Hand-over after the visit to a regional farm-equipment dealer

The dealer sells to spraying contractors and repairs their machines in its own workshop. It wants a folding cargo drone, battery-driven, that carries 30 kg of liquid over a field and sprays it. The contractors work on slopes and wet ground where tractors can't go. They drive the craft out in a van and set it up at the edge of the field. The dealer expects to take 300 a year.

What they need:
- Payload 30 kg, which is 30 litres. Contractors overfill, so the craft has to notice an overload before it takes off.
- At least 6 minutes in the air with the full load running.
- A full load sprayed out in 2.5 minutes or less.
- Peak thrust at least 1.8 times the loaded weight, for gusts.
- Folded, no more than 1,150 mm wide, 1,000 mm long and 750 mm high, to go through the van's door.
- No more than 50 kg with its battery and no liquid, so that two people can lift it.
- Folding, refilling and changing the battery by one person without tools.
- Landings at twice the loaded weight.
- IP55: it is hosed down daily, and crop chemicals get everywhere.
- It must run at 51.8 V, because the contractors own chargers for 14-cell packs.
- The dealer's fitters must be able to change a damaged arm with common hand tools.

Price: the dealer will pay about 11,000 dollars complete with one battery. The dealer compares us line by line with others, so every repeated assembly counts.

Our side: we are a small metalworking and plastics moulding firm that also assembles. We have nobody who can lay up composites, and our presses can't run carbon-filled compounds.

The designer's answer:

## What 30 kg asks of the rotors

I expect the craft to weigh 40 kg with its battery. My sum of the pieces comes nearer 45 kg, so I size everything for 75 kg loaded. Hover then takes 75 × 9.81 / 4 = 184 N a rotor. Twice that, 368 N, is the peak, and a level landing at twice the weight puts the same 368 N on each of four legs.

Flight time sets the propellers. At 1,160 mm diameter a rotor hovers at about 2,700 rpm and 7.9 N m, which is 2.2 kW at the shaft and some 53 A with losses. Four rotors, two nozzles and the electronics draw 235 A. A 30 Ah pack used to 90 % lasts 27 × 60 / 235 = 6.9 minutes. Propellers of 900 mm would need about 29 % more power and last only 5.5 minutes.

## Four arms, not six

Six rotors of the same total disc area would be 947 mm across and could survive a dead motor. They would also need half as many motors, controllers and folding joints again. The price decides for four. The loss of one rotor then brings the craft down. This hazard stays open: the dealer must be asked whether he takes it or pays for six rotors. To keep it from falling on people, we set the flight controller to start only with a boundary entered, to hold the craft inside it, below 8 m/s and at most 30 m above the lowest ground in and around the field, and to stop the other motors when one fails. A higher slope is sprayed in parts. A fall of 30 m takes √(2 × 30 / 9.81) = 2.5 s and carries the craft 2.5 × 8 = 20 m, so people must stay 40 m outside the boundary. The boundary and the motor stop are to be tested before release.

The motors stand 680 mm out from the hinges, on arms 50° from the cross axis. Left and right propellers clear each other by 314 mm.

## Folding two arms into one place

With upright pivots, the front and rear arms of one side would fold onto the same line and collide. I lean each pivot 19°. The front arm then folds back and up, the rear one forward and down, and they lie parallel, with about 170 mm between their axes. Rear arms fold first and open last. Each tube snaps into a rubber-lined clip on the side beam.

The blades fold along the arms. Folded, the craft is about 1,020 mm wide over the spray discs, 900 mm long and 675 mm high.

## A joint without play

Peak thrust bends the hinge with 368 N × 0.68 m = 250 N m. A toggle latch would leave the pivot's clearance in the load path: 0.1 mm over the 26 mm knuckle shows as 2.6 mm at the motor. Instead, tongue and cup meet on a slanted scarf and together form a 1:20 cone. A threaded sleeve, M62 × 4, closes over both in 13 turns by hand. It keeps 4 mm of travel, which takes up 0.2 mm of wear on the diameter. A thumb screw tightened on a groove's floor holds it by friction. The groove's wall would stop it only after half a turn, with the cone already loose, so a vibration test must prove the grip.

Stub, cup and sleeve are 6061. The stub's spigot, 55.9 mm outside and 46 inside, sees 272 N m on 9,290 mm³, or 29 MPa away from its screw holes.

The arm is a bought carbon tube, 50 × 47 mm. At the cup's end it carries 184 N m on 2,690 mm³, or 68 MPa. A 40 × 37 tube has half the stiffness.

## A frame that the dealer can take apart

A carbon shell would be lighter, but we can't lay one up. I use extruded beams, 28 × 64 mm, between 3 mm laser-cut corner plates, with extruded arm sockets bored for the hinge stubs. An arm's moment reaches the two plates as a couple: 296 N m / 67 mm = 4.4 kN each. Between the socket and each plate, two 6 mm spring pins take it in shear at 2.2 kN each, which presses on the plate with 122 MPa. From the plate, one pin goes into each beam. Without the screws' friction the side beam's pin could take nearly all of the 4.4 kN, or 246 MPa on the plate, so this joint needs a load test. The screws clamp the stack together.

## Motors and blades

The motors drive directly. Stator and magnet sets are bought, and we turn the bases and bells. The motor is rated at 9 N m against 7.9 in hover, and at 16 N m peak against 15.7 at 3,800 rpm. At 0.104 N m an ampere the hover and the peak take 76 A and 151 A in the motor, within the controller's 100 A continuous and 200 A peak. The shaft runs in two 6001 bearings. The lower one takes the thrust, and the upper one slides on a wave washer.

The blades are our hardest moulding. Without carbon filling they need thick sections, and a 16 mm root moulded in one shot would freeze with voids. We mould a core first and the rest over it, both in PA6-GF30. A blade of about 197 g pulls 0.197 × 0.231 × 398² = 7.2 kN at full speed. A milled hub and a bridge plate hold its post at both ends.

## Liquid, battery and legs

The tank is rotomoulded HDPE, which suits its hollow shape at this volume. It rests on two load cells, so an overload shows before take-off. Tank and battery slide down extruded guides, and two spring plungers hold each. The tank's ribs sit off centre, so it goes in one way only.

Two pumps of 8 litres a minute feed two spinning discs on the front arms. Bringing that flow up to rim speed takes 0.133 kg/s × 1,257 rad/s × 0.045² = 0.34 N m, and the disc motors are rated at 0.38.

Each pair of legs and the skid between them is one bent 28 × 2 mm tube, in moulded seats under the frame's corners. A front leg sees 368 N × 0.23 m = 85 N m, or 86 MPa. Clamped crossbars tie left to right.

## Power and leads

Three 16 mm² leads a pole run from a 400 A battery socket to two copper bars in the tail. The arm leads bolt on there, each plus lead behind a slow 100 A fuse. At peak thrust the battery's own fuse has to pass 4 × 141 = 564 A, which would heat a shorted arm lead of 8.4 mm² by over 20 K a second. An arm's fuse has to carry 53 A in hover and 141 A for seconds. If it blows in flight, that rotor is lost. The nose bay holds the flight controller and a board that joins most of the signals. Leads run inside beams, sockets and tubes. They are tied in each hinge stub, and the slack for folding lies in waves in the tube. Foam tape and bulkheads seal both bays. Beams and arms may get wet, and drain.

## Building and mending

The frame is pinned and screwed first. Guides, load cells, clips, trays and boards follow, then the legs, pumps and sensors. Complete arms hang on their pivots, the leads are connected, and the covers close. Tank and battery drop in last. To change an arm, the fitter opens both covers, frees its leads, their tie in the hinge stub and its hose if it has one, and draws one pivot.

## Check against the brief

- Payload of 30 kg: carried on paper at 75 kg loaded, to be tested in flight. The tank's 30 litres are to be checked by filling it. Overload warning: load cells fitted, calibration to be tested.
- Flight time: 6.9 minutes calculated, to be tested.
- Spraying out: 30 / 16 = 1.9 minutes at the pumps' rating. To be tested, because a nearly empty tank must feed 16 litres a minute up through a 10 mm bore.
- Thrust: 2.0 times the loaded weight calculated, to be tested.
- Folded size: met, 1,020 × 900 × 675 mm of the 1,150 × 1,000 × 750 allowed.
- Mass: 40 to 45 kg expected, to be weighed.
- Work without tools: sleeves, plungers, blades and the hose coupling are all made to work by hand. Whether a hand always frees the sleeves' slender cones is to be tested.
- Landing: level, the tubes hold at 86 MPa against a yield of 240. On a slope two legs may take it all, at 172 MPa; one foot touching first is to be worked out. The nylon seats' 4 mm flanges are the weak spot, and a drop test must prove them.
- IP55: to be tested. Resistance to crop chemicals isn't shown: seals, hoses and covers must be soaked in the contractors' sprays, and what swells or cracks changed.
- 51.8 V: met, 14 cells of 3.7 V. Whether the pack's plug fits the contractors' chargers must be asked.
- Arm change with hand tools: hexagon keys, a screwdriver and side cutters free every joint. Threading the new leads through socket and beam is to be tried.
- Price: not costed. At 300 a year, parts, moulds and labour must be summed against 11,000 dollars. Four rotors, extruded sections, bought stators and one rear leg seat for both sides serve it.

Two more weak spots remain. The blades need a pull test when damp and an overspeed run before anyone flies. The arms' fuses must hold the peak and still blow before a shorted lead overheats, and both need a test before release.

design.py (build123d, millimetres) builds the pieces and their assembly, and ends with product, the parts list, where each made piece names the folder of its shop programs. Its other words: bodies: what moves as one, the first standing still; joins: how the copies of a body hold; joints: a tree, each at 0 in the pose drawn; stops: copies that meet at the end of a range; cables: drawn only; order: each copy with the way it comes from, and how far; show: about six seconds of the product at work; carries: the load of its use; yearly: how many are made in a year; spec: the ratings, loads, sizes and flows of such a product; drives: what moves each axis; tools: tool points with their payload; balances: it walks, flies, swims or balances. Part 1 of 4:

FILE: design.py
"""Folding 30 kg quadcopter in its spraying fit, arms and blades folded."""
from functools import cache
from math import atan, atan2, ceil, cos, degrees, radians, sin, sqrt, tan
from typing import NamedTuple

from build123d import *


# ---- Skeleton
CORNERS = {"front left": (-1, -1), "front right": (1, -1), "rear left": (-1, 1), "rear right": (1, 1)}
ARM_Z = 386  # arm axes above the floor
HINGE_X, HINGE_Y = 300, 335  # hinge stations on the arm axes
SWEEP = 50  # open arms from the cross axis
HINGE_ROLL = 19  # lean of the pivots, which lays the folded arms one above the other
FOLD = 139
PIVOT_OFFSET = 30
ARM_LENGTH = 680  # hinge station to motor axis

# ---- Frame
BEAM_W, BEAM_H, BEAM_WALL, BEAM_CHORD = 28, 64, 4, 6  # walls
BEAM_X, BEAM_Y = 161, 256  # middles of the side and cross beams
BEAM_TOP, BEAM_BOTTOM = ARM_Z + BEAM_H / 2, ARM_Z - BEAM_H / 2
BAY_X, BAY_Y = BEAM_X - BEAM_W / 2, BEAM_Y - BEAM_W / 2
FRAME_X, FRAME_Y = BEAM_X + BEAM_W / 2, BEAM_Y + BEAM_W / 2
PLATE_T, PLATE_TAIL_X, PLATE_TAIL_Y = 3, 94, 136
PLATE_THROAT_R = 20  # between socket and cross beam
CORNER_SCREWS = [(-33, 0), (-55, 0), (0, -33), (0, -55)]  # from where the beams' middles cross
PIN_D, PIN_L, CORNER_PIN = 6, 10, -44  # ISO 8752 pins beside the screws take the arms' moments in shear
BEAM_SCREW_X = 60  # trays, receiver and battery socket
EAR_SCREW_X, EAR_SCREW_Z = 193, 17
SIDE_WINDOW_Y, SIDE_WINDOW = 186, (56, 32, 12)  # cable ways: length, height, corner radius
CROSS_WINDOW = (22, 44, 6)
HOSE_HOLE_Y, LEAD_HOLE_Y, BUSH_HOLE, HOSE_D = -174, 42, 12, 8  # ways for the nozzle's hose and the load cell's M8 plug
SOCKET_BORE, SOCKET_CORE, SOCKET_DEPTH, SOCKET_NOSE_D = 56, 54, 56, 63
SOCKET_END, SOCKET_SHOULDER = -58, -76  # along the arm, from the hinge station
SOCKET_ROWS = (-24, 24)
SOCKET_SCREWS = [(s, t) for s in (-86, -140) for t in SOCKET_ROWS]
SOCKET_PINS = [(s, SOCKET_ROWS[1]) for s in (-98, -153)]  # in the row toward the cross beam, where they share the load evenly
ANTENNA_S, STUB_SCREW_S, TIE_SCREW_S = -137, -67, -41
TIE_MOUNT, TIE_SLOT, TIE_SLOT_X = (18, 8, 8), (5, 2), 8  # length, width, height; its slot for a 4.8 mm cable tie
GUIDE_W, GUIDE_BASE, GUIDE_FLOOR, GUIDE_CHEEK, GUIDE_GAP, GUIDE_SCREW = 60, 4, 2, 10.5, 30, 24
GUIDE_TOP, GUIDE_LEDGE, GUIDE_END, GUIDE_BACK = 30, -36, -62, (22, 19)  # from the beam's middle; the boss under the beam
PLUNGER_Z, PLUNGER_D, PLUNGER_PITCH, PLUNGER_THREAD, PLUNGER_PIN, PLUNGER_TRAVEL = -50, 12, 1.5, 20, 6, 9  # M12 x 1.5
CLIP_Y, CLIP_T, CLIP_WALL, CLIP_FOOT = 100, 16, 2.6, (4, 52, 40)
CLIP_SCREWS = [(u, v) for u in (-17, 17) for v in (-14, 14)]
JAW_R, JAW_WALL, JAW_WRAP, LINER_T, LINER_SQUEEZE = 33, 4, 125, 12, 0.3

# ---- Hinge: x along the arm, y toward the pivot, z along the pivot
HINGE_D, HINGE_STOCK, HINGE_BORE = 62, 65, 46
LOCK_CONE, LOCK_TAPER = (40, 80), 20  # tongue and cup make one 1:20 cone, on which the sleeve seats
STUB_START, EAR_START, EAR_HALF, FORK_HALF, FORK_ROOT, FORK_FLOOR = -112, -36, 35, 14, -20, 17
KNUCKLE_R, KNUCKLE_END, CUP_FACE, CUP_HEEL = 9.5, 24, 14, 17
SCARF = [(KNUCKLE_R, 10), (76, -20)]
HINGE_FILLET, EAR_POCKET_DEPTH = 6.5, 3
RING_GROOVES, RING_W, RING_DEPTH, CATCH_W, CATCH_DEPTH = (14, 20, 26), 2, 0.6, 10, 1.2  # the catch groove runs round tongue and cup, and takes the thumb screw wherever the sleeve seats
PIVOT_D, PIVOT_HEAD = 8, (14, 3)
PIVOT_BUSH_D, PIVOT_BUSH_L, PIVOT_FLANGE = 10, 10, (15, 1)  # flanged plain bush 8 x 10 x 10
LOCK_PITCH, LOCK_TURNS, LOCKED_X = 4, 13, KNUCKLE_END + 4  # M62 x 4; the seated sleeve keeps 4 mm of travel for wear
SLEEVE_X, SLEEVE_L, SLEEVE_D, SLEEVE_WAIST, SLEEVE_THREAD = LOCKED_X + LOCK_PITCH * LOCK_TURNS, 82, 80, 71, 20
THUMB_SCREW_Z = 8
CUP_THREAD, CUP_TAIL_D, CUP_END, CUP_SCREW_X = (84, 162), 57, 180, 170
TUBE_D, TUBE_ID, TUBE_START, TUBE_PAST = 50, 47, 96, 42
TUBE_GROMMET_X, HOSE_GROMMET_X, TUBE_HOLE = -200, -72, 25  # from the motor axis, wide enough for lugs and plugs

# ---- Arm tip: origin on the tube under the motor, x outward, z along the rotor
MOUNT_X, SADDLE_X = (-TUBE_PAST, TUBE_PAST), (-140, -98)
MOUNT_OD, PAD_Z, PAD_T, PAD_W, LUG_Z, LUG_T, SLIT = 56, 35, 5, 78, -37, 8, 3
CLAMP_Z, MOUNT_CLAMPS, SADDLE_CLAMPS = -31.5, (-30, 30), (-129, -109)
PAD_SCREW_Y, RIVET_D, CLAMP_PLAY = 33, 4, 0.2
MOTOR_SCREWS = [(x, y) for x in (-18, 18) for y in (-PAD_SCREW_Y, PAD_SCREW_Y)]
ESC_X, ESC_W, ESC_H = (-160, -74), 56, 31
ESC_SCREWS = [(x, y) for x in SADDLE_CLAMPS for y in (-PAD_SCREW_Y, PAD_SCREW_Y)]
BASE_D, BASE_T, BASE_HUB_D, TOWER_D, BASE_VENT_D, BASE_VENT_R, BASE_BORE = 100, 3, 84, 36, 14, 27, 24
BASE_VENT_ANGLES = [side + angle for side in (90, 270) for angle in (-35, 0, 35)]  # over the wings of the mount's pad
STATOR_D, STATOR_ID, STATOR_H, STATOR_Z, STATOR_SLOTS = 111, 76, 18, 51, 36
BEARING_ID, BEARING_OD, BEARING_W, BEARING_Z = 12, 28, 8, (44, 67)  # 6001-2RS
WAVE_H, BEARING_SPACER_D, SHAFT_END = 1.4, 16, BEARING_Z[0] + 0.5  # the shaft ends short, so that its screw clamps the inner rings
BELL_D, BELL_Z, BELL_FLOOR, BELL_RIM, BELL_TOP, BELL_FLAT_D = 122, 45, 76, 79, 83, 60
MAGNET_D, MAGNET_ID, MAGNET_Z, MAGNETS = 119, 112, (49, 70), 42
VENTS, VENT_Z, VENT_H, VENT_CUTTER, VENT_DEPTH = 24, 71.5, 4, 16, 3.2
SEAM_Z, SEAM_W, SEAM_DEPTH = 47.5, 1.1, 0.4  # round the bell's skirt
SHAFT_HEAD_D, SHAFT_HEAD_H = 18, 6
SHAFT_WASHER = 6.4, 17, 3  # DIN 7349 M6: bore, outside, thickness
HUB_W, HUB_T, BRIDGE_T, POST_D, BLADE_PIVOT = 34, 4, 5, 13, 45
HUB_SCREWS = [(x, y) for x in (-8, 8) for y in (-15, 15)]
ROOT_R, ROOT_T, ROOT_L, ROOT_PLAY, ROOT_BUSH_D = 20, 16, 26, 0.4, 16
BLADE_WASHER_D, BLADE_WASHER_T, CUSHION_BORE, CUSHION_T, CUSHION_SQUEEZE = 32, 1, 13.5, 2, 0.4
POST_TIP_D, POST_TIP_H = 10, 4.5  # in the bridge
HUB_BLOCK_H = ROOT_T + 2 * BLADE_WASHER_T + CUSHION_T - CUSHION_SQUEEZE
BLADE_Z = BELL_TOP + HUB_T + BLADE_WASHER_T + ROOT_T / 2
BRIDGE_Z = BELL_TOP + HUB_T + HUB_BLOCK_H
# span from the pivot, chord, pitch angle, thickness, rise, and how fast the section thins toward its trailing edge
BLADE_ROWS = [(14, 36, 0, 13.5, 0, 0.5), (50, 41, 5, 10.5, 0, 0.8), (90, 58, 11, 9, 0, 1.4), (140, 81, 13, 8.2, -1, 2), (185, 85, 13, 7.8, -2.5, 2), (250, 70, 11, 7.2, -5, 2),
              (330, 52, 9, 6, -8, 2), (420, 42, 8, 4.6, -10, 2), (490, 34, 7, 3.3, -11, 2), (535, 24, 6, 2.2, -11, 2)]
# the blade's core in the first of these sections: from and to, as shares of the chord, and thickness
CORE_ROWS = [(0.06, 0.94, 5.2), (0.06, 0.88, 4.8), (0.05, 0.68, 4), (0.04, 0.52, 3.6), (0.04, 0.5, 3.2), (0.05, 0.46, 2.8), (0.08, 0.38, 1.8)]
CORE_T, CORE_INSET, CORE_GATE, PIP_D, PIP_ROWS = 5.6, 2.5, (4, 2.4), 3, (4, 5)
NOZZLE_Y, EAR_HALF_W, NOZZLE_EAR_Z, EAR_RIB_Y = 38, 12, (-26, -16), 24
STALK_D, STALK_BORE, STALK_L, STALK_THREAD, STALK_PITCH, STALK_STUD = 18, 8, 100, 16, 1, 11  # M16 x 1
STALK_FLATS, STALK_FLATS_Z = 16, (3, 11)  # for a spanner
ELBOW_THREAD, ELBOW_RISE, ELBOW_REACH, NOZZLE_PLUG = 10, 17, 22, (-16, 14)  # M10 x 1; the lead's plug, x and top
NOZZLE_Z, NOZZLE_D, NOZZLE_L = NOZZLE_EAR_Z[0] - STALK_L, 44, 40
DISC_D, DISC_Z = 90, NOZZLE_Z - NOZZLE_L - 1
DISC_H, DISC_T, DISC_DISH, DISC_SHAFT, DISC_VANES, DISC_TEETH = 9, 2.5, 2, (8, 7), 24, 48  # the shaft's diameter and flats

# ---- Landing gear
LEG_D, LEG_WALL, LEG_START, LEG_BEND_R, SLEEVE_R = 28, 2, 14, 56, 23
LEG_LEAN, FRONT_RAKE = 23, 35  # the legs lean outward both ways, the front ones further forward
LEG_TOP = BEAM_BOTTOM - PLATE_T
SEAT_T, SEAT_D, SEAT_L, SEAT_BOLT = 4, 35, 60, 44
LIMITER_D, LIMITER_FLANGE = 7.5, (11, 1)  # steel sleeves round the seats' screws
FRONT_SLEEVE, REAR_SLEEVE = (2, 80), (50, 20)  # how far they reach past the bend: up the leg, along the skid
TEE_L, TEE_WALL, TEE_GAP, TEE_BOLT, TEE_REACH = 25, 2.5, 5.4, 24, 31
BAR_X = 184.5  # the tees' bolts
BAR_D, BAR_WALL, BAR_END_D, TANG_T, TANG_L, BAR_END_L, BAR_START, BAR_SCREW = 14, 1.5, 18, 4, 7, 36, 17, 27

# ---- Covers: plans are half outlines at the nose's end of the frame
COVER_WALL, TRAY_WALL, COVER_DRAFT, RIM_Z, TRAY_RIM, COVER_GAP, COVER_CORNER = 2.5, 3, 1.5, 382, 4, 1.4, 12  # walls and lap
TAPE_T, TAPE_W, BULKHEAD_T, BULKHEAD_SQUEEZE = 2, 5, 6, 1.6  # foam seals in the covers' gaps and on the cross beams
NOSE_PLAN = [(183, -243), (183, -395), (146, -482)]
TAIL_PLAN = [(183, -266, 6), (183, -360), (155, -390)]
# y, then the heights of the hump, its foot, the crown, the shoulder and the edge
CANOPY_ROWS = [(-490, 445, 418, 415, 417, 417), (-345, 493, 470, 464, 455, 438), (-235, 505, 480, 469, 452, 433)]
CANOPY_XS = (46, 64, 125, 172, 192)
TAIL_TOP, INSET_W, INSET_TOP, INSET_R = 452, 96, 436, 16
TRAY_Z, CHIN_Z, RAMP_Y, TRAY_TONGUE = LEG_TOP, 376, (-345, -392), 85
EAR_X, EAR_Z, EAR_T = 203, 408, 3.5
NOSE_POSTS = [(150, -300, TRAY_Z, 90), (112, -452, CHIN_Z, 30)]  # the covers' standoffs: x, y, the tray's underside, length
TAIL_POSTS = [(130, -300, TRAY_Z, 80), (150, -368, TRAY_Z, 80)]
HUB_BOARD, HUB_BOARD_Y, HUB_BOARD_Z, HUB_BOARD_SCREW = (200, 70), -315, 372, (94, 29)
POWER_BOARD, POWER_BOARD_Y, POWER_BOARD_Z, POWER_BOARD_SCREW = (222, 80), -338, 366, (105, 34)
BOARD_T, BATTERY_VOLTS = 1.6, 51.8
FC_Y, FC_Z, FC_SCREW, FC_FOOT = -408, 388, (56, 20), 3
DAMPER_D, DAMPER_NECK, DAMPER_BORE, DAMPER_LIP, DAMPER_FLANGE, DAMPER_SQUEEZE = 10.5, 8, 4.5, 4, 1, 0.6
DAMPER_H = DAMPER_FLANGE + DAMPER_LIP
DAMPER_TOP = DAMPER_H + FC_FOOT + DAMPER_LIP - DAMPER_SQUEEZE
FLOOR_HOLE = 20  # under the hub board's middle
HUB_PLUGS = {"left nozzle": (-78, 23), "rear left drive": (-59, 23), "front left drive": (-44, 23), "left cell": (-28, 23), "receiver": (-12, 23), "battery data": (12, 23),
             "right cell": (28, 23), "front right drive": (44, 23), "rear right drive": (59, 23), "right nozzle": (78, 23), "left feed": (-91, 0), "right feed": (91, 0),
             "flowmeter": (-80, -24), "left pump": (-64, -24), "controller 1": (-30, -24), "controller 2": (-14, -24), "controller 3": (14, -24),
             "radar": (30, -24), "camera": (46, -24), "right pump": (64, -24)}
BUS_Y, BUS_W, BUS_T, BATTERY_LUGS, DRIVE_LUGS, BRANCH_X = 19, 14, 8, (8, 22, 36), (50, 8), 68  # bus bars and plugs on the power board
FUSE_PITCH, FUSE_T, FUSE_FOOT, FUSE_WASHER = 30, 1, 12, (6.4, 12, 1.6)  # between its holes, its tabs, from the lug's screw to the terminal's, ISO 7089 M6
BUS_SCREWS, LUG_PALM, LUG_BARREL, LUG_OFFSET = {1: 6, -1: 5}, 2.5, 22, 10  # the arms' plus lugs are M6 and their minus lugs M5, so that a pair can't be crossed

# ---- Leads: where each runs in the side beams (outward and up from the middle) and through the nose's floor, and its diameter
LANES = {"front plus": (4, 6, 6.5), "front minus": (-4, 6, 6.5), "rear plus": (-6, -2, 6.5), "rear minus": (-6, -10, 6.5), "front drive": (-2, 12, 4), "rear drive": (-7.5, 12, 4),
         "feed": (-6.5, -17.5, 5), "nozzle": (-1, -9.5, 5), "cell": (-7, -7, 3), "battery data": (-7, 17.5, 3), "RTK": (6, 12, 3), "whip": (6, -12, 3)}
FLOOR_LEADS = {"left pump": (-5.5, 0, 4), "right pump": (5.5, 0, 4), "flowmeter": (-2.5, -5, 3), "camera": (2.5, -5, 3), "radar": (0, 5, 3)}

# ---- Tank, battery and spraying gear
TANK_Y, TANK_L, TANK_WALL, TANK_FILLET, TANK_BLEND = -71, 336, 4, 8, 1.5  # holds 30 litres
TANK_TOP, TANK_SHOULDER, TANK_KNEE, TANK_FLOOR, SUMP_Z = 530, 437, 487, 228, 186
TANK_X, TANK_TOP_X, TANK_WAIST, SUMP_X, SUMP_L = 222, 190, 134, 42, 230
RIB_W, RIB_Y, RIB_PLAY, RIB_SLACK = 28, -60, 2.5, 1.5  # off centre, so that the tank goes in one way; room for the moulding's 1 %; free under the plungers
FILLER_AT, FILLER_TILT, FILLER_D, FILLER_PITCH, FILLER_MOUTH, FILLER_THREAD, FILLER_LEAN = (209, 558), 25, 120, 3, 100, 15, 20
CAP_D, CAP_DROP, CAP_WALL, SEAL_T = 137, 16, 3, 2  # wall and seal
VENT_X, VENT_NECK_D, VENT_PITCH, VENT_NECK_H, VENT_MOUTH, VENT_CAP_D = -107, 40, 2, 9, 19, 47
FILLER_HOLE, VENT_HOLE = 106, 25  # in the tank, for the necks' spigots
OUTLET_Z, OUTLET_D, OUTLET_L, COUPLING_L, SUCTION_D, SUCTION_BORE = 203, 18, 20, 18, 14, 10
VALVE_Z, VALVE_L, HOSE_GRIP, COLLET_D = 300, 42, 14, HOSE_D - 0.5  # anti-drip valves and push-in ports
CELL_SCREWS, CELL_H = (55, 69), TANK_SHOULDER - BEAM_TOP  # behind the tank's middle
BATTERY_Y, BATTERY_L, BATTERY_Z, BATTERY_SOCKET_W, BATTERY_SOCKET_TOP = 166, 130, 205, 96, 453
GUIDE_YS = TANK_Y + RIB_Y, BATTERY_Y
BATTERY_PLAY, BATTERY_PLUG, PLUG_PLAY, PLUG_LEAD_IN = 0.2, (80, 20, 16), 0.6, 2.5  # the guides bear before the plug does
SHELF_T, SHELF_X, SHELF_Y, SHELF_LIP, SHELF_BEND_R, LIP_SCREW = 4, 160, -346, 19, 5, (95, 337)
PUMP_X, PUMP_Y, PUMP_SCREW, PUMP_FEET_H, PUMP_LINE = 100, -308, (38, 13), 21.6, (-362, 289)
CAMERA_PIVOT, CAMERA_DROP, CAMERA_TILT, CAMERA_LUG = (0, -412, 350), 29, 10, 26
CAMERA_SWING = 75  # each way, until the pod meets its fork
FORK_T, FORK_W, FORK_SCREW = 2, 30, 9
RADAR_W, RADAR_H, RADAR_Z, RADAR_SCREW, RADAR_PLATE_T, RADAR_CLAMP = 86, 52, 222, (38, 20), 4, 12
RADAR_SADDLE_L, RADAR_SADDLE_H = 30, 16.6

COARSE = {3: 0.5, 4: 0.7, 5: 0.8, 6: 1}
CLEAR = {3: 3.4, 4: 4.5, 5: 5.5, 6: 6.6}
LEAD_IN = 0.5
X, Y, Z = Vector(1, 0, 0), Vector(0, 1, 0), Vector(0, 0, 1)
BASE = (Align.CENTER, Align.CENTER, Align.MIN)


# ---- Features that many pieces share
class Bore(NamedTuple):
    """A drilled hole: depth is that of its full diameter."""
    at: tuple
    along: tuple
    d: float
    depth: float
    tap: float = 0
    tap_depth: float = 0
    pitch: float = 0
    ream: bool = False
    lead_in: float = 0


def tapped(at, along, size, depth, pitch=0):
    pitch = pitch or COARSE[size]
    return Bore(tuple(at), tuple(along), round(size - pitch, 2), depth + 2 * pitch, size, depth, pitch)


def drilled(at, along, d, depth, ream=False, lead_in=0):
    return Bore(tuple(at), tuple(along), d, depth, ream=ream, lead_in=lead_in)


def cut_holes(bores):
    tools = []
    for b in bores:
        r, big = b.d / 2, max(b.tap, b.d) / 2
        step = [(big, b.tap_depth), (r, b.tap_depth)] if b.tap else []
        mouth = [(big + b.lead_in, -1), (big + b.lead_in, 0), (big, b.lead_in)] if b.lead_in else [(big, -1)]
        section = Face(Wire.make_polygon([(x, 0, z) for x, z in [(0, -1), *mouth, *step, (r, b.depth), (0, b.depth + 0.6 * r)]]))
        tools.append(Plane(b.at, z_dir=b.along) * Solid.revolve(section, 360, Axis.Z))
    add(tools, mode=Mode.SUBTRACT)


def turn(profile, plane=Plane.XY, mode=Mode.ADD):
    """Revolves (radius, height) points about the plane's z axis."""
    section = Face(Wire.make_polygon([(r, 0, z) for r, z in profile]))
    add(plane * Solid.revolve(section, 360, Axis.Z), mode=mode)


def rod(at, along, d, length, end_d=None, mode=Mode.ADD):
    turn([(0, 0), (d / 2, 0), ((end_d or d) / 2, length), (0, length)], Plane(at, z_dir=along), mode)


def block(xs, ys, zs, mode=Mode.ADD, r=0, along=Axis.Z):
    box = Solid.make_box(*(abs(b - a) for a, b in (xs, ys, zs)), Plane((min(xs), min(ys), min(zs))))
    add(box.fillet(r, box.edges().filter_by(along)) if r else box, mode=mode)


def outline(points, r=0):
    """A polygon on XY; a third number rounds that corner, r rounds the others."""
    area = sum(a[0] * b[1] - b[0] * a[1] for a, b in zip(points, [*points[1:], points[0]]))
    face = Face(Wire.make_polygon([p[:2] for p in (points if area > 0 else points[::-1])]))
    for p in points:
        if radius := p[2] if len(p) > 2 else r:
            face = face.fillet_2d(radius, [face.vertices().sort_by_distance((p[0], p[1], 0))[0]])
    return face


def both_sides(half):
    return [*half, *[(-p[0], *p[1:]) for p in half[::-1]]]


def four(x, y):
    return [(sx * x, sy * y) for sx in (-1, 1) for sy in (-1, 1)]


def six(x, y):
    return [(sx * x, sy * y) for sx in (-1, 0, 1) for sy in (-1, 1)]


def polar(r, angle):
    return r * cos(radians(angle)), r * sin(radians(angle))


def frame_at(origin, z, x=None):
    return Location(Plane(origin, x, z) if x is not None else Plane(origin, z_dir=z))


# ---- Where the arms and legs lie
def open_frame(sx, sy):
    """The open arm at its hinge station: x outward, z up."""
    along, across = polar(1, SWEEP)
    return frame_at((sx * HINGE_X, sy * HINGE_Y, ARM_Z), Z, (sx * along, sy * across, 0))


def hinge_frame(sx, sy):
    """The same, rolled so that y points to the pivot: front arms fold upward, rear arms downward."""
    return open_frame(sx, sy) * Rot(sx * HINGE_ROLL + 180 * (sx * sy > 0), 0, 0)


def folding(sx, sy):
    pivot = hinge_frame(sx, sy) * Pos(0, PIVOT_OFFSET, 0)
    return pivot * Rot(0, 0, FOLD) * pivot.inverse()


def tip_frame(sx, sy):
    return folding(sx, sy) * open_frame(sx, sy) * Pos(ARM_LENGTH, 0, 0)


def on_arm(s, t):
    """Plan position of a point s along and t beside the rear right socket."""
    return tuple((open_frame(1, 1) * Pos(s, t, 0)).position)[:2]


def socket_side(y=None, x=None, t=BEAM_H / 2):
    """Where the socket's side face crosses the given y or x."""
    (x0, y0), slope = on_arm(0, t), tan(radians(SWEEP))
    return (x0 + (y - y0) / slope, y) if x is None else (x, y0 + (x - x0) * slope)


def leg_way(sx, sy):
    return Vector(sx * tan(radians(LEG_LEAN)), sy * tan(radians(LEG_LEAN if sy > 0 else FRONT_RAKE)), -1).normalized()


def on_leg(sx, sy, station):
    return Vector(sx * BEAM_X, sy * BEAM_Y, LEG_TOP) + leg_way(sx, sy) * station


def tee_frame(sx, sy):
    """On the leg, its ears toward the opposite leg."""
    way = leg_way(sx, sy)
    station = (BAR_X - BEAM_X + TEE_BOLT * sqrt(1 - way.X ** 2)) / abs(way.X)
    return frame_at(on_leg(sx, sy, station), way, -sx * X + way * sx * way.X)


def tee_bolt(sx, sy):
    return (tee_frame(sx, sy) * Pos(TEE_BOLT, 0, 0)).position


def clip_frame(sx, sy):
    """On the side beam, square to the folded arm of that corner: x outward, y toward the tube."""
    tube = tip_frame(sx, sy).x_axis.direction
    up = Vector(0, -tube.Z, tube.Y).normalized()
    return frame_at((sx * FRAME_X, -sy * CLIP_Y, ARM_Z), (sx * X).cross(up), sx * X)


_arm = clip_frame(1, -1).inverse() * folding(1, -1) * hinge_frame(1, -1)
JAW_AT = tuple(_arm.position - _arm.x_axis.direction * (_arm.position.Z / _arm.x_axis.direction.Z))[:2]
JAW_OPENS = degrees(atan2(-_arm.y_axis.direction.Y, -_arm.y_axis.direction.X))
_, BAR_Y, BAR_Z = tee_bolt(1, -1)  # the front crossbar
ALONG_ARM = Plane.YZ  # turned sections of the hinge and the arm


# ---- Frame
def beam_section():
    with BuildSketch() as section:
        RectangleRounded(BEAM_W, BEAM_H, 1)
        RectangleRounded(BEAM_W - 2 * BEAM_WALL, BEAM_H - 2 * BEAM_CHORD, 1.5, mode=Mode.SUBTRACT)
    return section.sketch


def chord_holes(spots, size, faces=(-1, 1)):
    return [tapped((x, y, up * BEAM_H / 2), -up * Z, size, BEAM_CHORD + 2) for x, y in spots for up in faces]


def pin_holes(spots):
    return [drilled((x, y, up * BEAM_H / 2), -up * Z, PIN_D, PIN_L - PLATE_T + 1) for x, y in spots for up in (-1, 1)]


def side_beam_holes(side):
    beam, through = Pos(-side * BEAM_X, 0, -ARM_Z), BEAM_WALL + 2
    bores = chord_holes([(0, end * (BEAM_Y + dy)) for end in (-1, 1) for dx, dy in CORNER_SCREWS if not dx], 5)
    bores += chord_holes([(0, TANK_Y + dy) for dy in CELL_SCREWS], 5, faces=[1])
    bores += pin_holes([(0, end * (BEAM_Y + CORNER_PIN)) for end in (-1, 1)])
    bores += [drilled((0, y, up * BEAM_H / 2), -up * Z, BUSH_HOLE, BEAM_CHORD + 1) for y, up in ((HOSE_HOLE_Y, -1), (LEAD_HOLE_Y, 1))]
    bores += [tapped((beam * clip_frame(side, sy) * Pos(0, u, v)).position, -side * X, 4, through) for sy in (-1, 1) for u, v in CLIP_SCREWS]
    bores += [tapped((-side * BEAM_W / 2, y + dy, 0), side * X, 4, through) for y in GUIDE_YS for dy in (-GUIDE_SCREW, GUIDE_SCREW)]
    return bores


def side_window():
    with BuildSketch() as windows, Locations((-SIDE_WINDOW_Y, 0), (SIDE_WINDOW_Y, 0)):
        RectangleRounded(*SIDE_WINDOW)
    return windows.sketch


def make_side_beam(side):
    with BuildPart() as beam:
        extrude(Plane.XZ * beam_section(), BAY_Y, both=True)
        extrude(Plane.YZ * side_window(), side * BEAM_W, mode=Mode.SUBTRACT)
        cut_holes(side_beam_holes(side))
    return beam.part


def make_left_beam():
    return make_side_beam(-1)


def make_right_beam():
    return make_side_beam(1)


def cross_beam_holes():
    bores = chord_holes([(end * (BEAM_X + dx), 0) for end in (-1, 1) for dx, dy in CORNER_SCREWS if not dy], 5)
    bores += chord_holes([(-BEAM_SCREW_X, 0), (BEAM_SCREW_X, 0)], 4) + pin_holes([(end * (BEAM_X + CORNER_PIN), 0) for end in (-1, 1)])
    return bores + [tapped((x, -BEAM_W / 2, z), Y, 4, BEAM_WALL + 1.5) for x, z in four(EAR_SCREW_X, EAR_SCREW_Z)]


def cross_window():
    with BuildSketch() as windows, Locations((-BEAM_X, 0), (BEAM_X, 0)):
        RectangleRounded(*CROSS_WINDOW)
    return windows.sketch


CROSS_BEAM_HALF = socket_side(BEAM_Y, t=BEAM_H / 2 + 0.3)[0]


def make_cross_beam():
    """Its outer face looks to -y; the ends are mitred to lie along the arm sockets."""
    ends = [(CROSS_BEAM_HALF - y / tan(radians(SWEEP)), y) for y in (-BEAM_W, BEAM_W)]
    with BuildPart() as beam:
        extrude(Plane.YZ * beam_section(), 2 * FRAME_X, both=True)
        extrude(outline(both_sides(ends)), BEAM_H, both=True, mode=Mode.INTERSECT)
        extrude(Plane.XZ * cross_window(), BEAM_W, both=True, mode=Mode.SUBTRACT)
        cut_holes(cross_beam_holes())
    return beam.part


def plate_screws():
    return [(BEAM_X + dx, BEAM_Y + dy) for dx, dy in CORNER_SCREWS] + [on_arm(s, t) for s, t in SOCKET_SCREWS]


def plate_pins():
    return [(BEAM_X + CORNER_PIN, BEAM_Y), (BEAM_X, BEAM_Y + CORNER_PIN), *(on_arm(s, t) for s, t in SOCKET_PINS)]


def plate_holes():
    return [drilled((x, y, PLATE_T), -Z, PIN_D, PLATE_T + 1) for x, y in plate_pins()]


def make_corner_plate():
    """Ties side beam, cross beam and socket together; drawn where it lies at the rear right."""
    half = BEAM_H / 2
    edge = [(PLATE_TAIL_X, BAY_Y), (BAY_X, BAY_Y, 8), (BAY_X, PLATE_TAIL_Y), socket_side(x=FRAME_X, t=-half), on_arm(SOCKET_SHOULDER, -half),
            on_arm(SOCKET_SHOULDER, half), (*socket_side(FRAME_Y), PLATE_THROAT_R), (PLATE_TAIL_X, FRAME_Y)]
    with BuildPart() as plate:
        with BuildSketch():
            add(outline(edge, 3))
            with Locations(*plate_screws()):
                Circle(CLEAR[5] / 2, mode=Mode.SUBTRACT)
            with Locations(on_arm(ANTENNA_S, 0)):
                Circle(5.5, mode=Mode.SUBTRACT)
            with Locations((BEAM_X, -HOSE_HOLE_Y)):
                Circle(BUSH_HOLE / 2 + 0.5, mode=Mode.SUBTRACT)
        extrude(amount=PLATE_T)
        cut_holes(plate_holes())
    return plate.part


SOCKET_MITRE = (FRAME_X - HINGE_X) / cos(radians(SWEEP))  # where the socket's axis meets the side beam
STUB_SCREW_ANGLES = (90, 180, 270)  # from the pivot's side: the stub fits in one position only


def socket_holes(side):
    half = BEAM_H / 2
    bores = [tapped((s, t, up * half), -up * Z, 5, 10) for s, t in SOCKET_SCREWS for up in (-1, 1)]
    bores += [tapped((ANTENNA_S, 0, up * half), -up * Z, 10, 8, pitch=1) for up in (-1, 1)]  # M10 x 1 antenna studs
    ways = [Vector(0, *polar(1, 180 + side * HINGE_ROLL + angle)) for angle in STUB_SCREW_ANGLES]
    return bores + pin_holes(SOCKET_PINS) + [drilled(STUB_SCREW_S * X + way * SOCKET_NOSE_D / 2, -way, CLEAR[5], 6) for way in ways]


def make_arm_socket(side=1):
    half, slope = BEAM_H / 2, tan(radians(SWEEP))
    plan = [(SOCKET_MITRE - half * slope, -half), (SOCKET_SHOULDER, -half), (SOCKET_SHOULDER, half), (SOCKET_MITRE + half * slope, half)]
    with BuildPart() as socket:
        extrude(outline(plan), half, both=True)
        rod((SOCKET_SHOULDER, 0, 0), X, SOCKET_NOSE_D, SOCKET_END - SOCKET_SHOULDER)
        rod((SOCKET_END, 0, 0), -X, SOCKET_CORE, 200, mode=Mode.SUBTRACT)
        rod((SOCKET_END, 0, 0), -X, SOCKET_BORE, SOCKET_DEPTH, mode=Mode.SUBTRACT)
        rod((SOCKET_END, 0, 0), -X, SOCKET_BORE + 1.2, 0.6, SOCKET_BORE, mode=Mode.SUBTRACT)
        cut_holes(socket_holes(side))
    return socket.part


def make_mirrored_arm_socket():
    return make_arm_socket(-1)


def guide_section():
    gap, cheek, (boss, back) = GUIDE_GAP / 2, GUIDE_GAP / 2 + GUIDE_BASE, GUIDE_BACK
    return outline(both_sides([(boss / 2, -back), (boss / 2, 0, 0), (GUIDE_W / 2, 0), (GUIDE_W / 2, GUIDE_BASE), (cheek, GUIDE_BASE), (cheek, GUIDE_CHEEK), (gap, GUIDE_CHEEK), (gap, GUIDE_FLOOR)]), 0.5)


def guide_holes():
    plunger = tapped((0, -GUIDE_BACK[1], PLUNGER_Z), Y, PLUNGER_D, GUIDE_BACK[1] + GUIDE_FLOOR + 3.5, PLUNGER_PITCH)
    return [plunger] + [drilled((side * GUIDE_SCREW, GUIDE_BASE, 0), -Y, CLEAR[4], GUIDE_BASE + 1) for side in (-1, 1)]


def make_guide():
    """The ribs of tank and battery slide down in it; a plunger in the boss under the beam keeps them in."""
    with BuildPart() as guide:
        extrude(Pos(0, 0, GUIDE_END) * guide_section(), GUIDE_TOP - GUIDE_END)
        block((-GUIDE_W, GUIDE_W), (-GUIDE_BACK[1], 0), (GUIDE_LEDGE, GUIDE_TOP), Mode.SUBTRACT)
        cut_holes(guide_holes())
    return guide.part


def make_plunger_body():
    """Its hexagon seats on z = 0."""
    with BuildPart() as body:
        hexagon(14, 0, 7)
        rod((0, 0, 0), -Z, PLUNGER_D, PLUNGER_THREAD)
        rod((0, 0, 7), -Z, PLUNGER_PIN + 0.1, PLUNGER_THREAD + 7, mode=Mode.SUBTRACT)
        rod((0, 0, 0), -Z, PLUNGER_PIN + 2.1, PLUNGER_TRAVEL + 2, mode=Mode.SUBTRACT)
    return body.part


def make_plunger_pin():
    r, tip, collar = PLUNGER_PIN / 2, -PLUNGER_THREAD - PLUNGER_TRAVEL, -PLUNGER_TRAVEL
    with BuildPart() as pin:
        turn([(0, tip), (r - 0.4, tip), (r, tip + 0.4), (r, collar - 2), (r + 1, collar - 2), (r + 1, collar), (r, collar), (r, 7), (7, 7), (7, 20), (12.5, 25), (12.5, 29), (9, 31), (0, 31)])
    return pin.part


def jaw_ring(inner, outer, wrap):
    gap = [polar(3 * outer, JAW_OPENS + a) for a in (wrap - 180, 0, 180 - wrap)]
    with BuildSketch() as ring:
        Circle(outer)
        Circle(inner, mode=Mode.SUBTRACT)
        add(outline([(0, 0), *gap]), mode=Mode.SUBTRACT)
    return Pos(*JAW_AT) * ring.sketch


def make_arm_clip():
    """A ribbed bracket with a C-jaw that holds the folded arm."""
    foot_t, foot_h, foot_w = CLIP_FOOT
    jaw, outer = Vector(*JAW_AT), JAW_R + JAW_WALL
    upper, lower = (jaw + Vector(*polar(outer - 1, JAW_OPENS + a)) for a in (100, 245))
    top, bottom = Vector(foot_t - CLIP_WALL, foot_h / 2 - 2), Vector(foot_t - CLIP_WALL, 2 - foot_h / 2)
    edge = [tuple(p)[:2] for p in (bottom, lower, jaw, upper, top)]
    with BuildSketch() as side:
        add(outline(edge))
        with Locations(jaw):
            Circle(JAW_R + 1, mode=Mode.SUBTRACT)
        add(jaw_ring(JAW_R, outer, JAW_WRAP))
    with BuildSketch() as pockets:
        add(outline(edge))
        offset(amount=-CLIP_WALL)
        with Locations(jaw):
            Circle(outer, mode=Mode.SUBTRACT)
        for share in (0.25, 0.5, 0.7):
            a, b = bottom + (lower - bottom) * share, top + (upper - top) * (share - 0.08)
            with Locations(Location((a + b) / 2, degrees(atan2((b - a).Y, (b - a).X)))):
                Rectangle(100, 2.2, mode=Mode.SUBTRACT)
        fillet(pockets.vertices(), 0.9)
    with BuildPart() as clip:
        extrude(side.sketch, CLIP_T / 2, both=True, taper=1)
        for up in (-1, 1):
            extrude(Pos(0, 0, up * CLIP_T / 2) * pockets.sketch, (CLIP_T - CLIP_WALL) / 2, dir=-up * Z, taper=1.5, mode=Mode.SUBTRACT)
        extrude(outline([(-2, -foot_h / 2), (foot_t, -foot_h / 2), (foot_t, foot_h / 2), (-2, foot_h / 2)]), foot_w / 2, both=True, taper=0.6)
        split(bisect_by=Plane.YZ)
        for u, v in CLIP_SCREWS:
            rod((0, u, v), X, CLEAR[4], foot_t, mode=Mode.SUBTRACT)
    return clip.part


def make_clip_liner():
    with BuildPart() as liner:
        with BuildSketch() as ring:
            add(jaw_ring(TUBE_D / 2 - LINER_SQUEEZE, JAW_R, JAW_WRAP))
            fillet(ring.vertices(), 2.5)
        extrude(amount=LINER_T / 2, both=True)
    return liner.part


# ---- Hinge
LUG_TOP = PIVOT_OFFSET + KNUCKLE_R
SPIGOT_R = SOCKET_BORE / 2 - 0.05  # bonded
CATCH_X = LOCK_CONE[0] - CATCH_W


def on_cone(x, start=0):
    """Radius and place of the lock's cone, x from the pivot."""
    return (HINGE_D + (LOCK_CONE[1] - x) / LOCK_TAPER) / 2, x - start


TONGUE_R = on_cone(LOCK_CONE[0])[0]


def scarf_y(x):
    (x0, y0), (x1, y1) = SCARF
    return y0 + (x - x0) * (y1 - y0) / (x1 - x0)


def hinge_section(half):
    """The extruded tube with its lug, as seen along the arm."""
    with BuildSketch() as section:
        Circle(HINGE_STOCK / 2)
        add(outline([(8, -half, 2), (LUG_TOP, -half), (LUG_TOP, half), (8, half, 2)]))
        Circle(HINGE_BORE / 2, mode=Mode.SUBTRACT)
    return section.sketch


def stub_outline():
    """What the stub keeps, as seen along the pivot."""
    end = SCARF[1][0]
    return outline([(STUB_START - 1, -40), (end, -40), (*SCARF[1], HINGE_FILLET + 0.5), (*SCARF[0], HINGE_FILLET), (KNUCKLE_R, LUG_TOP, KNUCKLE_R), (STUB_START - 1, LUG_TOP)])


def ear_pockets():
    corners = [(EAR_START + 2.5, 11.5), (-8.5, 11.5), (-8.5, LUG_TOP - 2.5), (EAR_START + 2.5, LUG_TOP - 2.5)]
    with BuildSketch() as pockets:
        add(outline(corners))
        with Locations(tuple((a + b) / 2 for a, b in zip(corners[0], corners[2]))):
            for angle in (-45.6, 45.6):
                Rectangle(50, 2, rotation=angle, mode=Mode.SUBTRACT)
        fillet(pockets.vertices(), 1.6)
    return pockets.sketch


STUB_SPIGOT = [(SPIGOT_R - 1, STUB_START), (SPIGOT_R, STUB_START + 1), (SPIGOT_R, SOCKET_END), (TONGUE_R, SOCKET_END), (TONGUE_R, EAR_START)]
STUB_TONGUE = [(HINGE_D / 2 - 1, SCARF[1][0]), on_cone(SCARF[1][0] - 1), on_cone(LOCK_CONE[0]), (TONGUE_R, KNUCKLE_R)]


def turn_down(profile):
    """Takes away all that lies outside this outline, round the arm's axis."""
    turn([*profile, (HINGE_D, profile[-1][1]), (HINGE_D, profile[0][1])], ALONG_ARM, Mode.SUBTRACT)


def cut_groove(x, wide, deep):
    turn_down([(TONGUE_R - deep, x), (TONGUE_R - deep, x + wide)])


def stub_pivot(up):
    return drilled((0, PIVOT_OFFSET, up * EAR_HALF), -up * Z, PIVOT_D, 2 * EAR_HALF + 1, True, LEAD_IN)


def stub_holes():
    """For the socket's screws and the screw of the leads' tie; the hole opposite that one drains the arm."""
    ways = [Vector(0, *polar(1, angle)) for angle in STUB_SCREW_ANGLES]
    return [tapped(STUB_SCREW_S * X + way * SPIGOT_R, -way, 5, 7) for way in ways] + [drilled((TIE_SCREW_S, 0, up * TONGUE_R), -up * Z, CLEAR[4], 11) for up in (-1, 1)]


def make_hinge_stub():
    end, far = SCARF[1][0], 60
    with BuildPart() as stub:
        extrude(ALONG_ARM.offset(STUB_START) * hinge_section(EAR_HALF), end - STUB_START)
        turn_down(STUB_SPIGOT)
        turn_down(STUB_TONGUE)
        for x in RING_GROOVES:
            cut_groove(x, RING_W, RING_DEPTH)
        cut_groove(CATCH_X, CATCH_W, CATCH_DEPTH)
        extrude(stub_outline(), far, both=True, mode=Mode.INTERSECT)
        block((FORK_ROOT, 30), (FORK_FLOOR, far), (-FORK_HALF, FORK_HALF), Mode.SUBTRACT, HINGE_FILLET, Axis.Y)
        for up in (-1, 1):
            extrude(Pos(0, 0, up * EAR_HALF) * ear_pockets(), EAR_POCKET_DEPTH, dir=-up * Z, mode=Mode.SUBTRACT)
        cut_holes([stub_pivot(1), stub_pivot(-1), *stub_holes()])
    return stub.part


def make_tie_mount():
    """Its screw draws it against the stub's bore, on z = 0; the arm's leads are tied to it, so that folding takes its slack from the tube."""
    (long, wide, high), bore = TIE_MOUNT, HINGE_BORE / 2
    with BuildPart() as mount:
        block((-wide / 2, long - wide / 2), (-wide / 2, wide / 2), (-high, 0), r=2)
        rod((-long, 0, -bore), X, HINGE_BORE, 2 * long, mode=Mode.INTERSECT)
        with Locations((TIE_SLOT_X, 0, -high / 2)):
            Box(TIE_SLOT[0], wide, TIE_SLOT[1], mode=Mode.SUBTRACT)
        rod((0, 0, 0), -Z, 4, high, mode=Mode.SUBTRACT)
    return mount.part


KNUCKLE_HALF = FORK_HALF - PIVOT_FLANGE[1] - 0.15


def cup_outline():
    """What the cup keeps, as seen along the pivot; its lug slopes to clear the fork when folded."""
    end, heel, crown = SCARF[1][0] + 0.3, polar(KNUCKLE_R, 257), polar(KNUCKLE_R, 72)
    with BuildSketch() as keep:
        add(outline([(crown[0], PIVOT_OFFSET + crown[1]), (heel[0], PIVOT_OFFSET + heel[1]), (CUP_FACE, CUP_HEEL, HINGE_FILLET), (CUP_FACE, scarf_y(CUP_FACE)),
                     (end, scarf_y(end), HINGE_FILLET), (end, -40), (CUP_END + 1, -40), (CUP_END + 1, HINGE_STOCK / 2 + 0.5), (KNUCKLE_END, HINGE_STOCK / 2 + 0.5)]))
        with Locations((0, PIVOT_OFFSET)):
            Circle(KNUCKLE_R)
    return keep.sketch


CUP_SEAT, CUP_SPOT_D = CUP_TAIL_D / 2 - 0.3, 6  # spot faces of the tube's screws
CUP_OUTSIDE = [(CUP_TAIL_D / 2 - 1, CUP_END), (CUP_TAIL_D / 2, CUP_END - 1), (CUP_TAIL_D / 2, CUP_THREAD[1]), (HINGE_D / 2, CUP_THREAD[1] - 2.5),
               on_cone(LOCK_CONE[1]), on_cone(LOCK_CONE[0]), (TONGUE_R, KNUCKLE_END)]
CUP_INSIDE = [(TUBE_D / 2 + 0.65, CUP_END), (TUBE_D / 2 + 0.05, CUP_END - 0.6), (TUBE_D / 2 + 0.05, TUBE_START)]  # bonded


def cup_pivot(up):
    return drilled((0, PIVOT_OFFSET, up * KNUCKLE_HALF), -up * Z, PIVOT_BUSH_D, 2 * KNUCKLE_HALF + 1, True, LEAD_IN)


def cup_holes():
    return [tapped((CUP_SCREW_X, 0, up * CUP_SEAT), -up * Z, 3, 4.5) for up in (-1, 1)]


def make_hinge_cup():
    far = HINGE_D
    with BuildPart() as cup:
        extrude(ALONG_ARM.offset(-KNUCKLE_R) * hinge_section(KNUCKLE_HALF), CUP_END + KNUCKLE_R)
        turn_down(CUP_OUTSIDE)
        cut_groove(CATCH_X, CATCH_W, CATCH_DEPTH)
        turn([(0, CUP_END), *CUP_INSIDE, (0, TUBE_START)], ALONG_ARM, Mode.SUBTRACT)
        extrude(cup_outline(), far, both=True, mode=Mode.INTERSECT)
        for up in (-1, 1):
            block((-far, CUP_FACE), (0, far), (up * KNUCKLE_HALF, up * far), Mode.SUBTRACT)
            rod((CUP_SCREW_X, 0, up * CUP_SEAT), up * Z, CUP_SPOT_D, 3, mode=Mode.SUBTRACT)
        cut_holes([cup_pivot(1), cup_pivot(-1), *cup_holes()])
    return cup.part


SLEEVE_OUTSIDE = [(SLEEVE_D / 2 - 1, 0), (SLEEVE_D / 2, 1), (SLEEVE_D / 2, 36), (SLEEVE_WAIST / 2, 46), (SLEEVE_WAIST / 2, SLEEVE_L - 8), (SLEEVE_WAIST / 2 - 2, SLEEVE_L)]
SLEEVE_CONE = [on_cone(x, LOCKED_X) for x in (LOCKED_X + 2, SCARF[1][0])]
SLEEVE_MOUTH = [(TONGUE_R + 1.5, 0), *SLEEVE_CONE, (SLEEVE_CONE[1][0], SLEEVE_L - SLEEVE_THREAD)]


def sleeve_holes():
    return [tapped((SLEEVE_D / 2, 0, THUMB_SCREW_Z), -X, 4, 11)]


def make_lock_sleeve():
    """Its mouth, on z = 0, closes over the stub's tongue, and its cone wedges tongue and cup together; the far end is threaded M62 x 4."""
    with BuildPart() as sleeve:
        turn([*SLEEVE_OUTSIDE, (HINGE_D / 2, SLEEVE_L), (HINGE_D / 2, SLEEVE_L - SLEEVE_THREAD), *SLEEVE_MOUTH[::-1]])
        cut_holes(sleeve_holes())
    return sleeve.part


BARREL_L, BARREL_R, BARREL_SLOT = 2 * EAR_HALF - 0.1, PIVOT_D / 2 - 0.02, (2, 1.5)
BARREL_SHANK = [(BARREL_R - 0.4, -BARREL_L), (BARREL_R, 1.5 - BARREL_L), (BARREL_R, 0), (PIVOT_HEAD[0] / 2, 0)]
BARREL_HEAD = [(PIVOT_HEAD[0] / 2 - 0.8, PIVOT_HEAD[1]), (PIVOT_HEAD[0] / 2, PIVOT_HEAD[1] - 0.8)]
BARREL_THREAD = tapped((0, 0, -BARREL_L), Z, 6, 14)


def make_pivot_barrel():
    """Head on z = 0, with a slot for holding it; the far end is tapped M6."""
    (head, high), (wide, deep) = PIVOT_HEAD, BARREL_SLOT
    with BuildPart() as barrel:
        turn([(0, -BARREL_L), *BARREL_SHANK, *BARREL_HEAD[::-1], (0, high)])
        block((-head, head), (-wide / 2, wide / 2), (high - deep, high), Mode.SUBTRACT)
        cut_holes([BARREL_THREAD])
    return barrel.part


def make_washer(bore, d, thickness):
    with BuildPart() as washer:
        with BuildSketch():
            Circle(d / 2)
            Circle(bore / 2, mode=Mode.SUBTRACT)
        extrude(amount=thickness)
    return washer.part


def make_hinge_bush():
    """Pressed into the knuckle; its flange, on z = 0, runs against the fork."""
    (wide, high), r, bore = PIVOT_FLANGE, PIVOT_BUSH_D / 2 + 0.02, PIVOT_D / 2 + 0.02
    end = high - PIVOT_BUSH_L
    with BuildPart() as bush:
        turn([(bore, end), (r - 0.3, end), (r, end + 0.8), (r, 0), (wide / 2, 0), (wide / 2, high - LEAD_IN), (wide / 2 - LEAD_IN, high), (bore + LEAD_IN, high), (bore, high - LEAD_IN)])
    return bush.part


# ---- Arm tip
def make_arm_tube(side, hose):
    """Bought cut, chamfered and drilled in one jig: its holes set the rotor's axis to the hinge. Its origin is the motor's."""
    root, r = TUBE_START - ARM_LENGTH, TUBE_D / 2
    with BuildPart() as tube:
        turn([(TUBE_ID / 2, root), (r - LEAD_IN, root), (r, root + 1), (r, TUBE_PAST - 1), (r - LEAD_IN, TUBE_PAST), (TUBE_ID / 2, TUBE_PAST)], ALONG_ARM)
        for up in (-1, 1):
            rod((CUP_SCREW_X - ARM_LENGTH, 0, 0), (0, *polar(1, up * 90 + side * HINGE_ROLL)), 3.2, TUBE_D, mode=Mode.SUBTRACT)
            rod((0, 0, 0), up * Y, RIVET_D + 0.1, TUBE_D, mode=Mode.SUBTRACT)
        rod((TUBE_GROMMET_X, 0, 0), Z, TUBE_HOLE, TUBE_D, mode=Mode.SUBTRACT)
        if hose:
            rod((HOSE_GROMMET_X, 0, 0), -side * Y, TUBE_HOLE, TUBE_D, mode=Mode.SUBTRACT)
    return tube.part


def make_tube_grommet():
    """As it lies in the tube's wall."""
    with BuildPart() as grommet:
        rod((0, 0, 0), Z, TUBE_HOLE + 4, TUBE_D)
        turn([(TUBE_ID / 2 - 1.5, -20), (TUBE_D / 2 + 1.5, -20), (TUBE_D / 2 + 1.5, 20), (TUBE_ID / 2 - 1.5, 20)], ALONG_ARM, Mode.INTERSECT)
        with BuildPart(mode=Mode.SUBTRACT):
            turn([(TUBE_ID / 2, -20), (TUBE_D / 2, -20), (TUBE_D / 2, 20), (TUBE_ID / 2, 20)], ALONG_ARM)
            rod((0, 0, 0), Z, TUBE_HOLE, TUBE_D, mode=Mode.SUBTRACT)
        rod((0, 0, 0), Z, TUBE_HOLE - 3, TUBE_D, mode=Mode.SUBTRACT)
    return grommet.part


def collar_section(ear):
    """A collar for the 50 mm tube with a pad above, two lugs below and, on the motor mount, a shelf for the nozzle."""
    pad, lug, neck = PAD_W / 2, SLIT / 2 + LUG_T, 13
    with BuildSketch() as section:
        Circle(MOUNT_OD / 2)
        add(outline(both_sides([(neck, 20), (neck, PAD_Z - PAD_T, 2), (pad, PAD_Z - PAD_T, 1), (pad, PAD_Z, 1)])))
        add(outline(both_sides([(lug, LUG_Z, 0.5), (lug, -20)])))
        if ear:
            low, high = NOZZLE_EAR_Z
            add(outline([(lug - 1, low), (NOZZLE_Y + EAR_HALF_W, low, 0.5), (NOZZLE_Y + EAR_HALF_W, high, 0.5), (lug - 1, high)]))
        Circle((TUBE_D + CLAMP_PLAY) / 2, mode=Mode.SUBTRACT)
    return section.sketch

def ear_outline():
    """What is left of the shelf, as seen from above."""
    return outline(both_sides([(TUBE_PAST + 1, 0), (TUBE_PAST + 1, EAR_RIB_Y), (EAR_HALF_W, EAR_RIB_Y, 4.5), (EAR_HALF_W, NOZZLE_Y + EAR_HALF_W - 1, 9)]))


def collar_holes(clamps, pad_screws):
    lug = SLIT / 2 + LUG_T
    bores = [drilled((x, lug, CLAMP_Z), -Y, CLEAR[4], LUG_T + 1) for x in clamps]
    bores += [tapped((x, -lug, CLAMP_Z), Y, 4, LUG_T + 1.5) for x in clamps]
    return bores + [drilled((x, y, PAD_Z), -Z, CLEAR[4], PAD_T + 1) for x, y in pad_screws]


def mount_holes():
    """The motor's air comes in through the pad; two rivets clock the mount on the tube."""
    vents = [drilled((*polar(BASE_VENT_R, angle), PAD_Z), -Z, BASE_VENT_D, PAD_T + 0.5) for angle in BASE_VENT_ANGLES]
    rivets = [drilled(side * Y * MOUNT_OD / 2, -side * Y, RIVET_D + 0.1, 5) for side in (-1, 1)]
    return collar_holes(MOUNT_CLAMPS, MOTOR_SCREWS) + vents + rivets + [tapped((0, NOZZLE_Y, NOZZLE_EAR_Z[0]), Z, STALK_THREAD, 12, STALK_PITCH)]


def saddle_holes():
    return collar_holes(SADDLE_CLAMPS, ESC_SCREWS)


def make_motor_mount():
    with BuildPart() as mount:
        extrude(ALONG_ARM * collar_section(True), TUBE_PAST, both=True)
        with BuildSketch(Plane.XY.offset(NOZZLE_EAR_Z[0])):
            Rectangle(2 * TUBE_PAST + 2, 2 * NOZZLE_Y, align=(Align.CENTER, Align.MIN))
            add(ear_outline(), mode=Mode.SUBTRACT)
        extrude(amount=NOZZLE_EAR_Z[1] - NOZZLE_EAR_Z[0], mode=Mode.SUBTRACT)
        block(MOUNT_X, (-SLIT / 2, SLIT / 2), (LUG_Z, 0), Mode.SUBTRACT)
        cut_holes(mount_holes())
    return mount.part


def make_controller_saddle():
    with BuildPart() as saddle:
        extrude(ALONG_ARM.offset(SADDLE_X[0]) * collar_section(False), SADDLE_X[1] - SADDLE_X[0])
        block(SADDLE_X, (-SLIT / 2, SLIT / 2), (LUG_Z, 0), Mode.SUBTRACT)
        cut_holes(saddle_holes())
    return saddle.part


def make_end_cap():
    """Plugs the tube; z = 0 is the tube's end."""
    plug, r = TUBE_ID / 2 - 0.05, MOUNT_OD / 2 - 1.5
    with BuildPart() as cap:
        turn([(0, 0.6), (plug - 2.5, 0.6), (plug - 2.2, -12), (plug - 0.15, -12), (plug, 0), (r, 0), (r - 0.1, 2.5), (r - 1, 3.5),
              (16, 3.5), (15, 5), (12, 5), (11, 3.5), (0, 3.5)])
        for angle in range(-60, 61, 40):
            with BuildSketch(Plane.XY.offset(3.5)), Locations(Location(polar(20.5, angle), angle + 90)):
                SlotOverall(10, 4)
            extrude(amount=-1.4, mode=Mode.SUBTRACT)
        for angle in (-90, 90):
            rod((*polar(21, angle), 3.5), -Z, 4, 1.4, 3.8, Mode.SUBTRACT)
    return cap.part


BASE_TOP = BEARING_Z[1] + BEARING_W


def base_outside():
    seat = STATOR_ID / 2 - 0.02  # bonded
    return [(BASE_D / 2, PAD_Z), (BASE_D / 2, PAD_Z + BASE_T), (BASE_HUB_D / 2, PAD_Z + BASE_T), (BASE_HUB_D / 2, STATOR_Z), (seat, STATOR_Z),
            (seat, STATOR_Z + 11.5), (seat - 0.5, STATOR_Z + 12), (TOWER_D / 2, STATOR_Z + 12), (TOWER_D / 2, BASE_TOP - 0.5), (TOWER_D / 2 - 0.5, BASE_TOP)]


def base_holes():
    vents = [drilled((*polar(BASE_VENT_R, angle), PAD_Z), Z, BASE_VENT_D, STATOR_Z + 13 - PAD_Z) for angle in BASE_VENT_ANGLES]
    return vents + [tapped((x, y, PAD_Z), Z, 4, 8.5) for x, y in MOTOR_SCREWS]


def bearing_seat(face, floor, play):
    r, inward = (BEARING_OD + play) / 2, 0.5 if floor > face else -0.5
    return [(r + 0.5, face), (r, face + inward), (r, floor), (BASE_BORE / 2, floor)]


# the lower bearing (M7) takes the thrust; the upper one (H7) slides on a wave washer
BASE_SEATS = bearing_seat(PAD_Z, BEARING_Z[0] + BEARING_W, -0.01), bearing_seat(BASE_TOP, BEARING_Z[1] - WAVE_H, 0.01)


def make_motor_base():
    with BuildPart() as base:
        turn([*base_outside(), *BASE_SEATS[1], *BASE_SEATS[0][::-1]])
        cut_holes(base_holes())
    return base.part


def make_stator():
    """Laminations with their coils."""
    with BuildPart() as stator:
        with BuildSketch(Plane.XY.offset(STATOR_Z)):
            Circle(STATOR_D / 2)
            Circle(STATOR_ID / 2, mode=Mode.SUBTRACT)
            with PolarLocations(STATOR_D / 2, STATOR_SLOTS, 180 / STATOR_SLOTS):
                Rectangle(25, 1, mode=Mode.SUBTRACT)
        extrude(amount=STATOR_H)
        with BuildSketch(Plane.XY.offset(STATOR_Z - 4)), PolarLocations(48, STATOR_SLOTS):
            Rectangle(11, 6)
        extrude(amount=STATOR_H + 8)
    return stator.part


def make_magnet_ring():
    with BuildPart() as ring:
        with BuildSketch(Plane.XY.offset(MAGNET_Z[0])):
            Circle(MAGNET_D / 2)
            Circle(MAGNET_ID / 2, mode=Mode.SUBTRACT)
            with PolarLocations(MAGNET_ID / 2, MAGNETS):
                Rectangle(4, 1.4, mode=Mode.SUBTRACT)
        extrude(amount=MAGNET_Z[1] - MAGNET_Z[0])
    return ring.part


def bell_outside():
    r = BELL_D / 2
    return [(r - 0.3, BELL_Z), (r, BELL_Z + 0.3), (r, BELL_RIM - 1), (r - 1, BELL_RIM), (BELL_FLAT_D / 2, BELL_TOP)]


def bell_inside():
    seat = MAGNET_D / 2 + 0.025  # bonded
    return [(seat - 0.6, BELL_FLOOR), (seat - 0.6, MAGNET_Z[1]), (seat, MAGNET_Z[1]), (seat, BELL_Z + 0.4), (seat + 0.4, BELL_Z)]


def bell_holes():
    return [tapped((x, y, BELL_TOP), -Z, 4, BELL_TOP - BELL_FLOOR + 1.5) for x, y in HUB_SCREWS]


SHAFT_SHOULDER = BELL_TOP  # the shaft is seated through the whole crown


BELL_BORE = [(BEARING_ID / 2 + 0.6, SHAFT_SHOULDER), (BEARING_ID / 2, SHAFT_SHOULDER - 0.6), (BEARING_ID / 2, BELL_FLOOR)]
VENT_R = (BELL_D + VENT_CUTTER) / 2 - VENT_DEPTH


def make_motor_bell():
    with BuildPart() as bell:
        turn([*bell_outside(), *BELL_BORE, *bell_inside()])
        turn([(BELL_D / 2 - SEAM_DEPTH, SEAM_Z), (BELL_D, SEAM_Z), (BELL_D, SEAM_Z + SEAM_W), (BELL_D / 2 - SEAM_DEPTH, SEAM_Z + SEAM_W)], mode=Mode.SUBTRACT)
        with Locations((0, 0, VENT_Z)), PolarLocations(VENT_R, VENTS):
            Cylinder(VENT_CUTTER / 2, VENT_H, align=BASE, mode=Mode.SUBTRACT)
        cut_holes(bell_holes())
    return bell.part


def shaft_outside():
    journal, seat, head = BEARING_ID / 2 + 0.003, BEARING_ID / 2 + 0.02, SHAFT_HEAD_D / 2 - 0.02
    top = SHAFT_SHOULDER + SHAFT_HEAD_H
    return [(journal - 0.5, SHAFT_END), (journal, SHAFT_END + 0.8), (journal, BELL_FLOOR), (seat, BELL_FLOOR + 0.5), (seat, SHAFT_SHOULDER - 0.5),
            (seat + 0.15, SHAFT_SHOULDER - 0.15), (seat + 0.5, SHAFT_SHOULDER), (head, SHAFT_SHOULDER), (head, top - 0.5), (head - 0.5, top)]


SHAFT_THREAD = tapped((0, 0, SHAFT_END), Z, 6, 11)


def make_motor_shaft():
    """Pressed into the bell; its head also centres the propeller hub."""
    with BuildPart() as shaft:
        turn([(0, SHAFT_END), *shaft_outside(), (0, SHAFT_SHOULDER + SHAFT_HEAD_H)])
        cut_holes([SHAFT_THREAD])
    return shaft.part


def make_bearing_ring(outer):
    seat, land = (BEARING_OD / 2, 8.85) if outer else (BEARING_ID / 2, 8.55)
    half = [(seat, 0), (land, 0), (land, BEARING_W / 2 - 1 + 0.05 * outer), (land - 0.6, BEARING_W / 2 - 1 + 0.05 * outer)]
    with BuildPart() as ring:
        turn([*half, *[(r, BEARING_W - z) for r, z in half[::-1]]])
    return ring.part


def sleeve_bore(d, length):
    """From the top down, with a lead-in at each end."""
    return [(d / 2 + LEAD_IN, length), (d / 2, length - LEAD_IN), (d / 2, LEAD_IN), (d / 2 + LEAD_IN, 0)]


BEARING_SPACER = BEARING_SPACER_D, BEARING_ID + 0.1, BEARING_Z[1] - BEARING_Z[0] - BEARING_W  # outside, bore, length
BLADE_BUSH, BUSH_WAIST = (ROOT_BUSH_D, POST_D + 0.1, ROOT_T), (ROOT_BUSH_D - 1, 2)
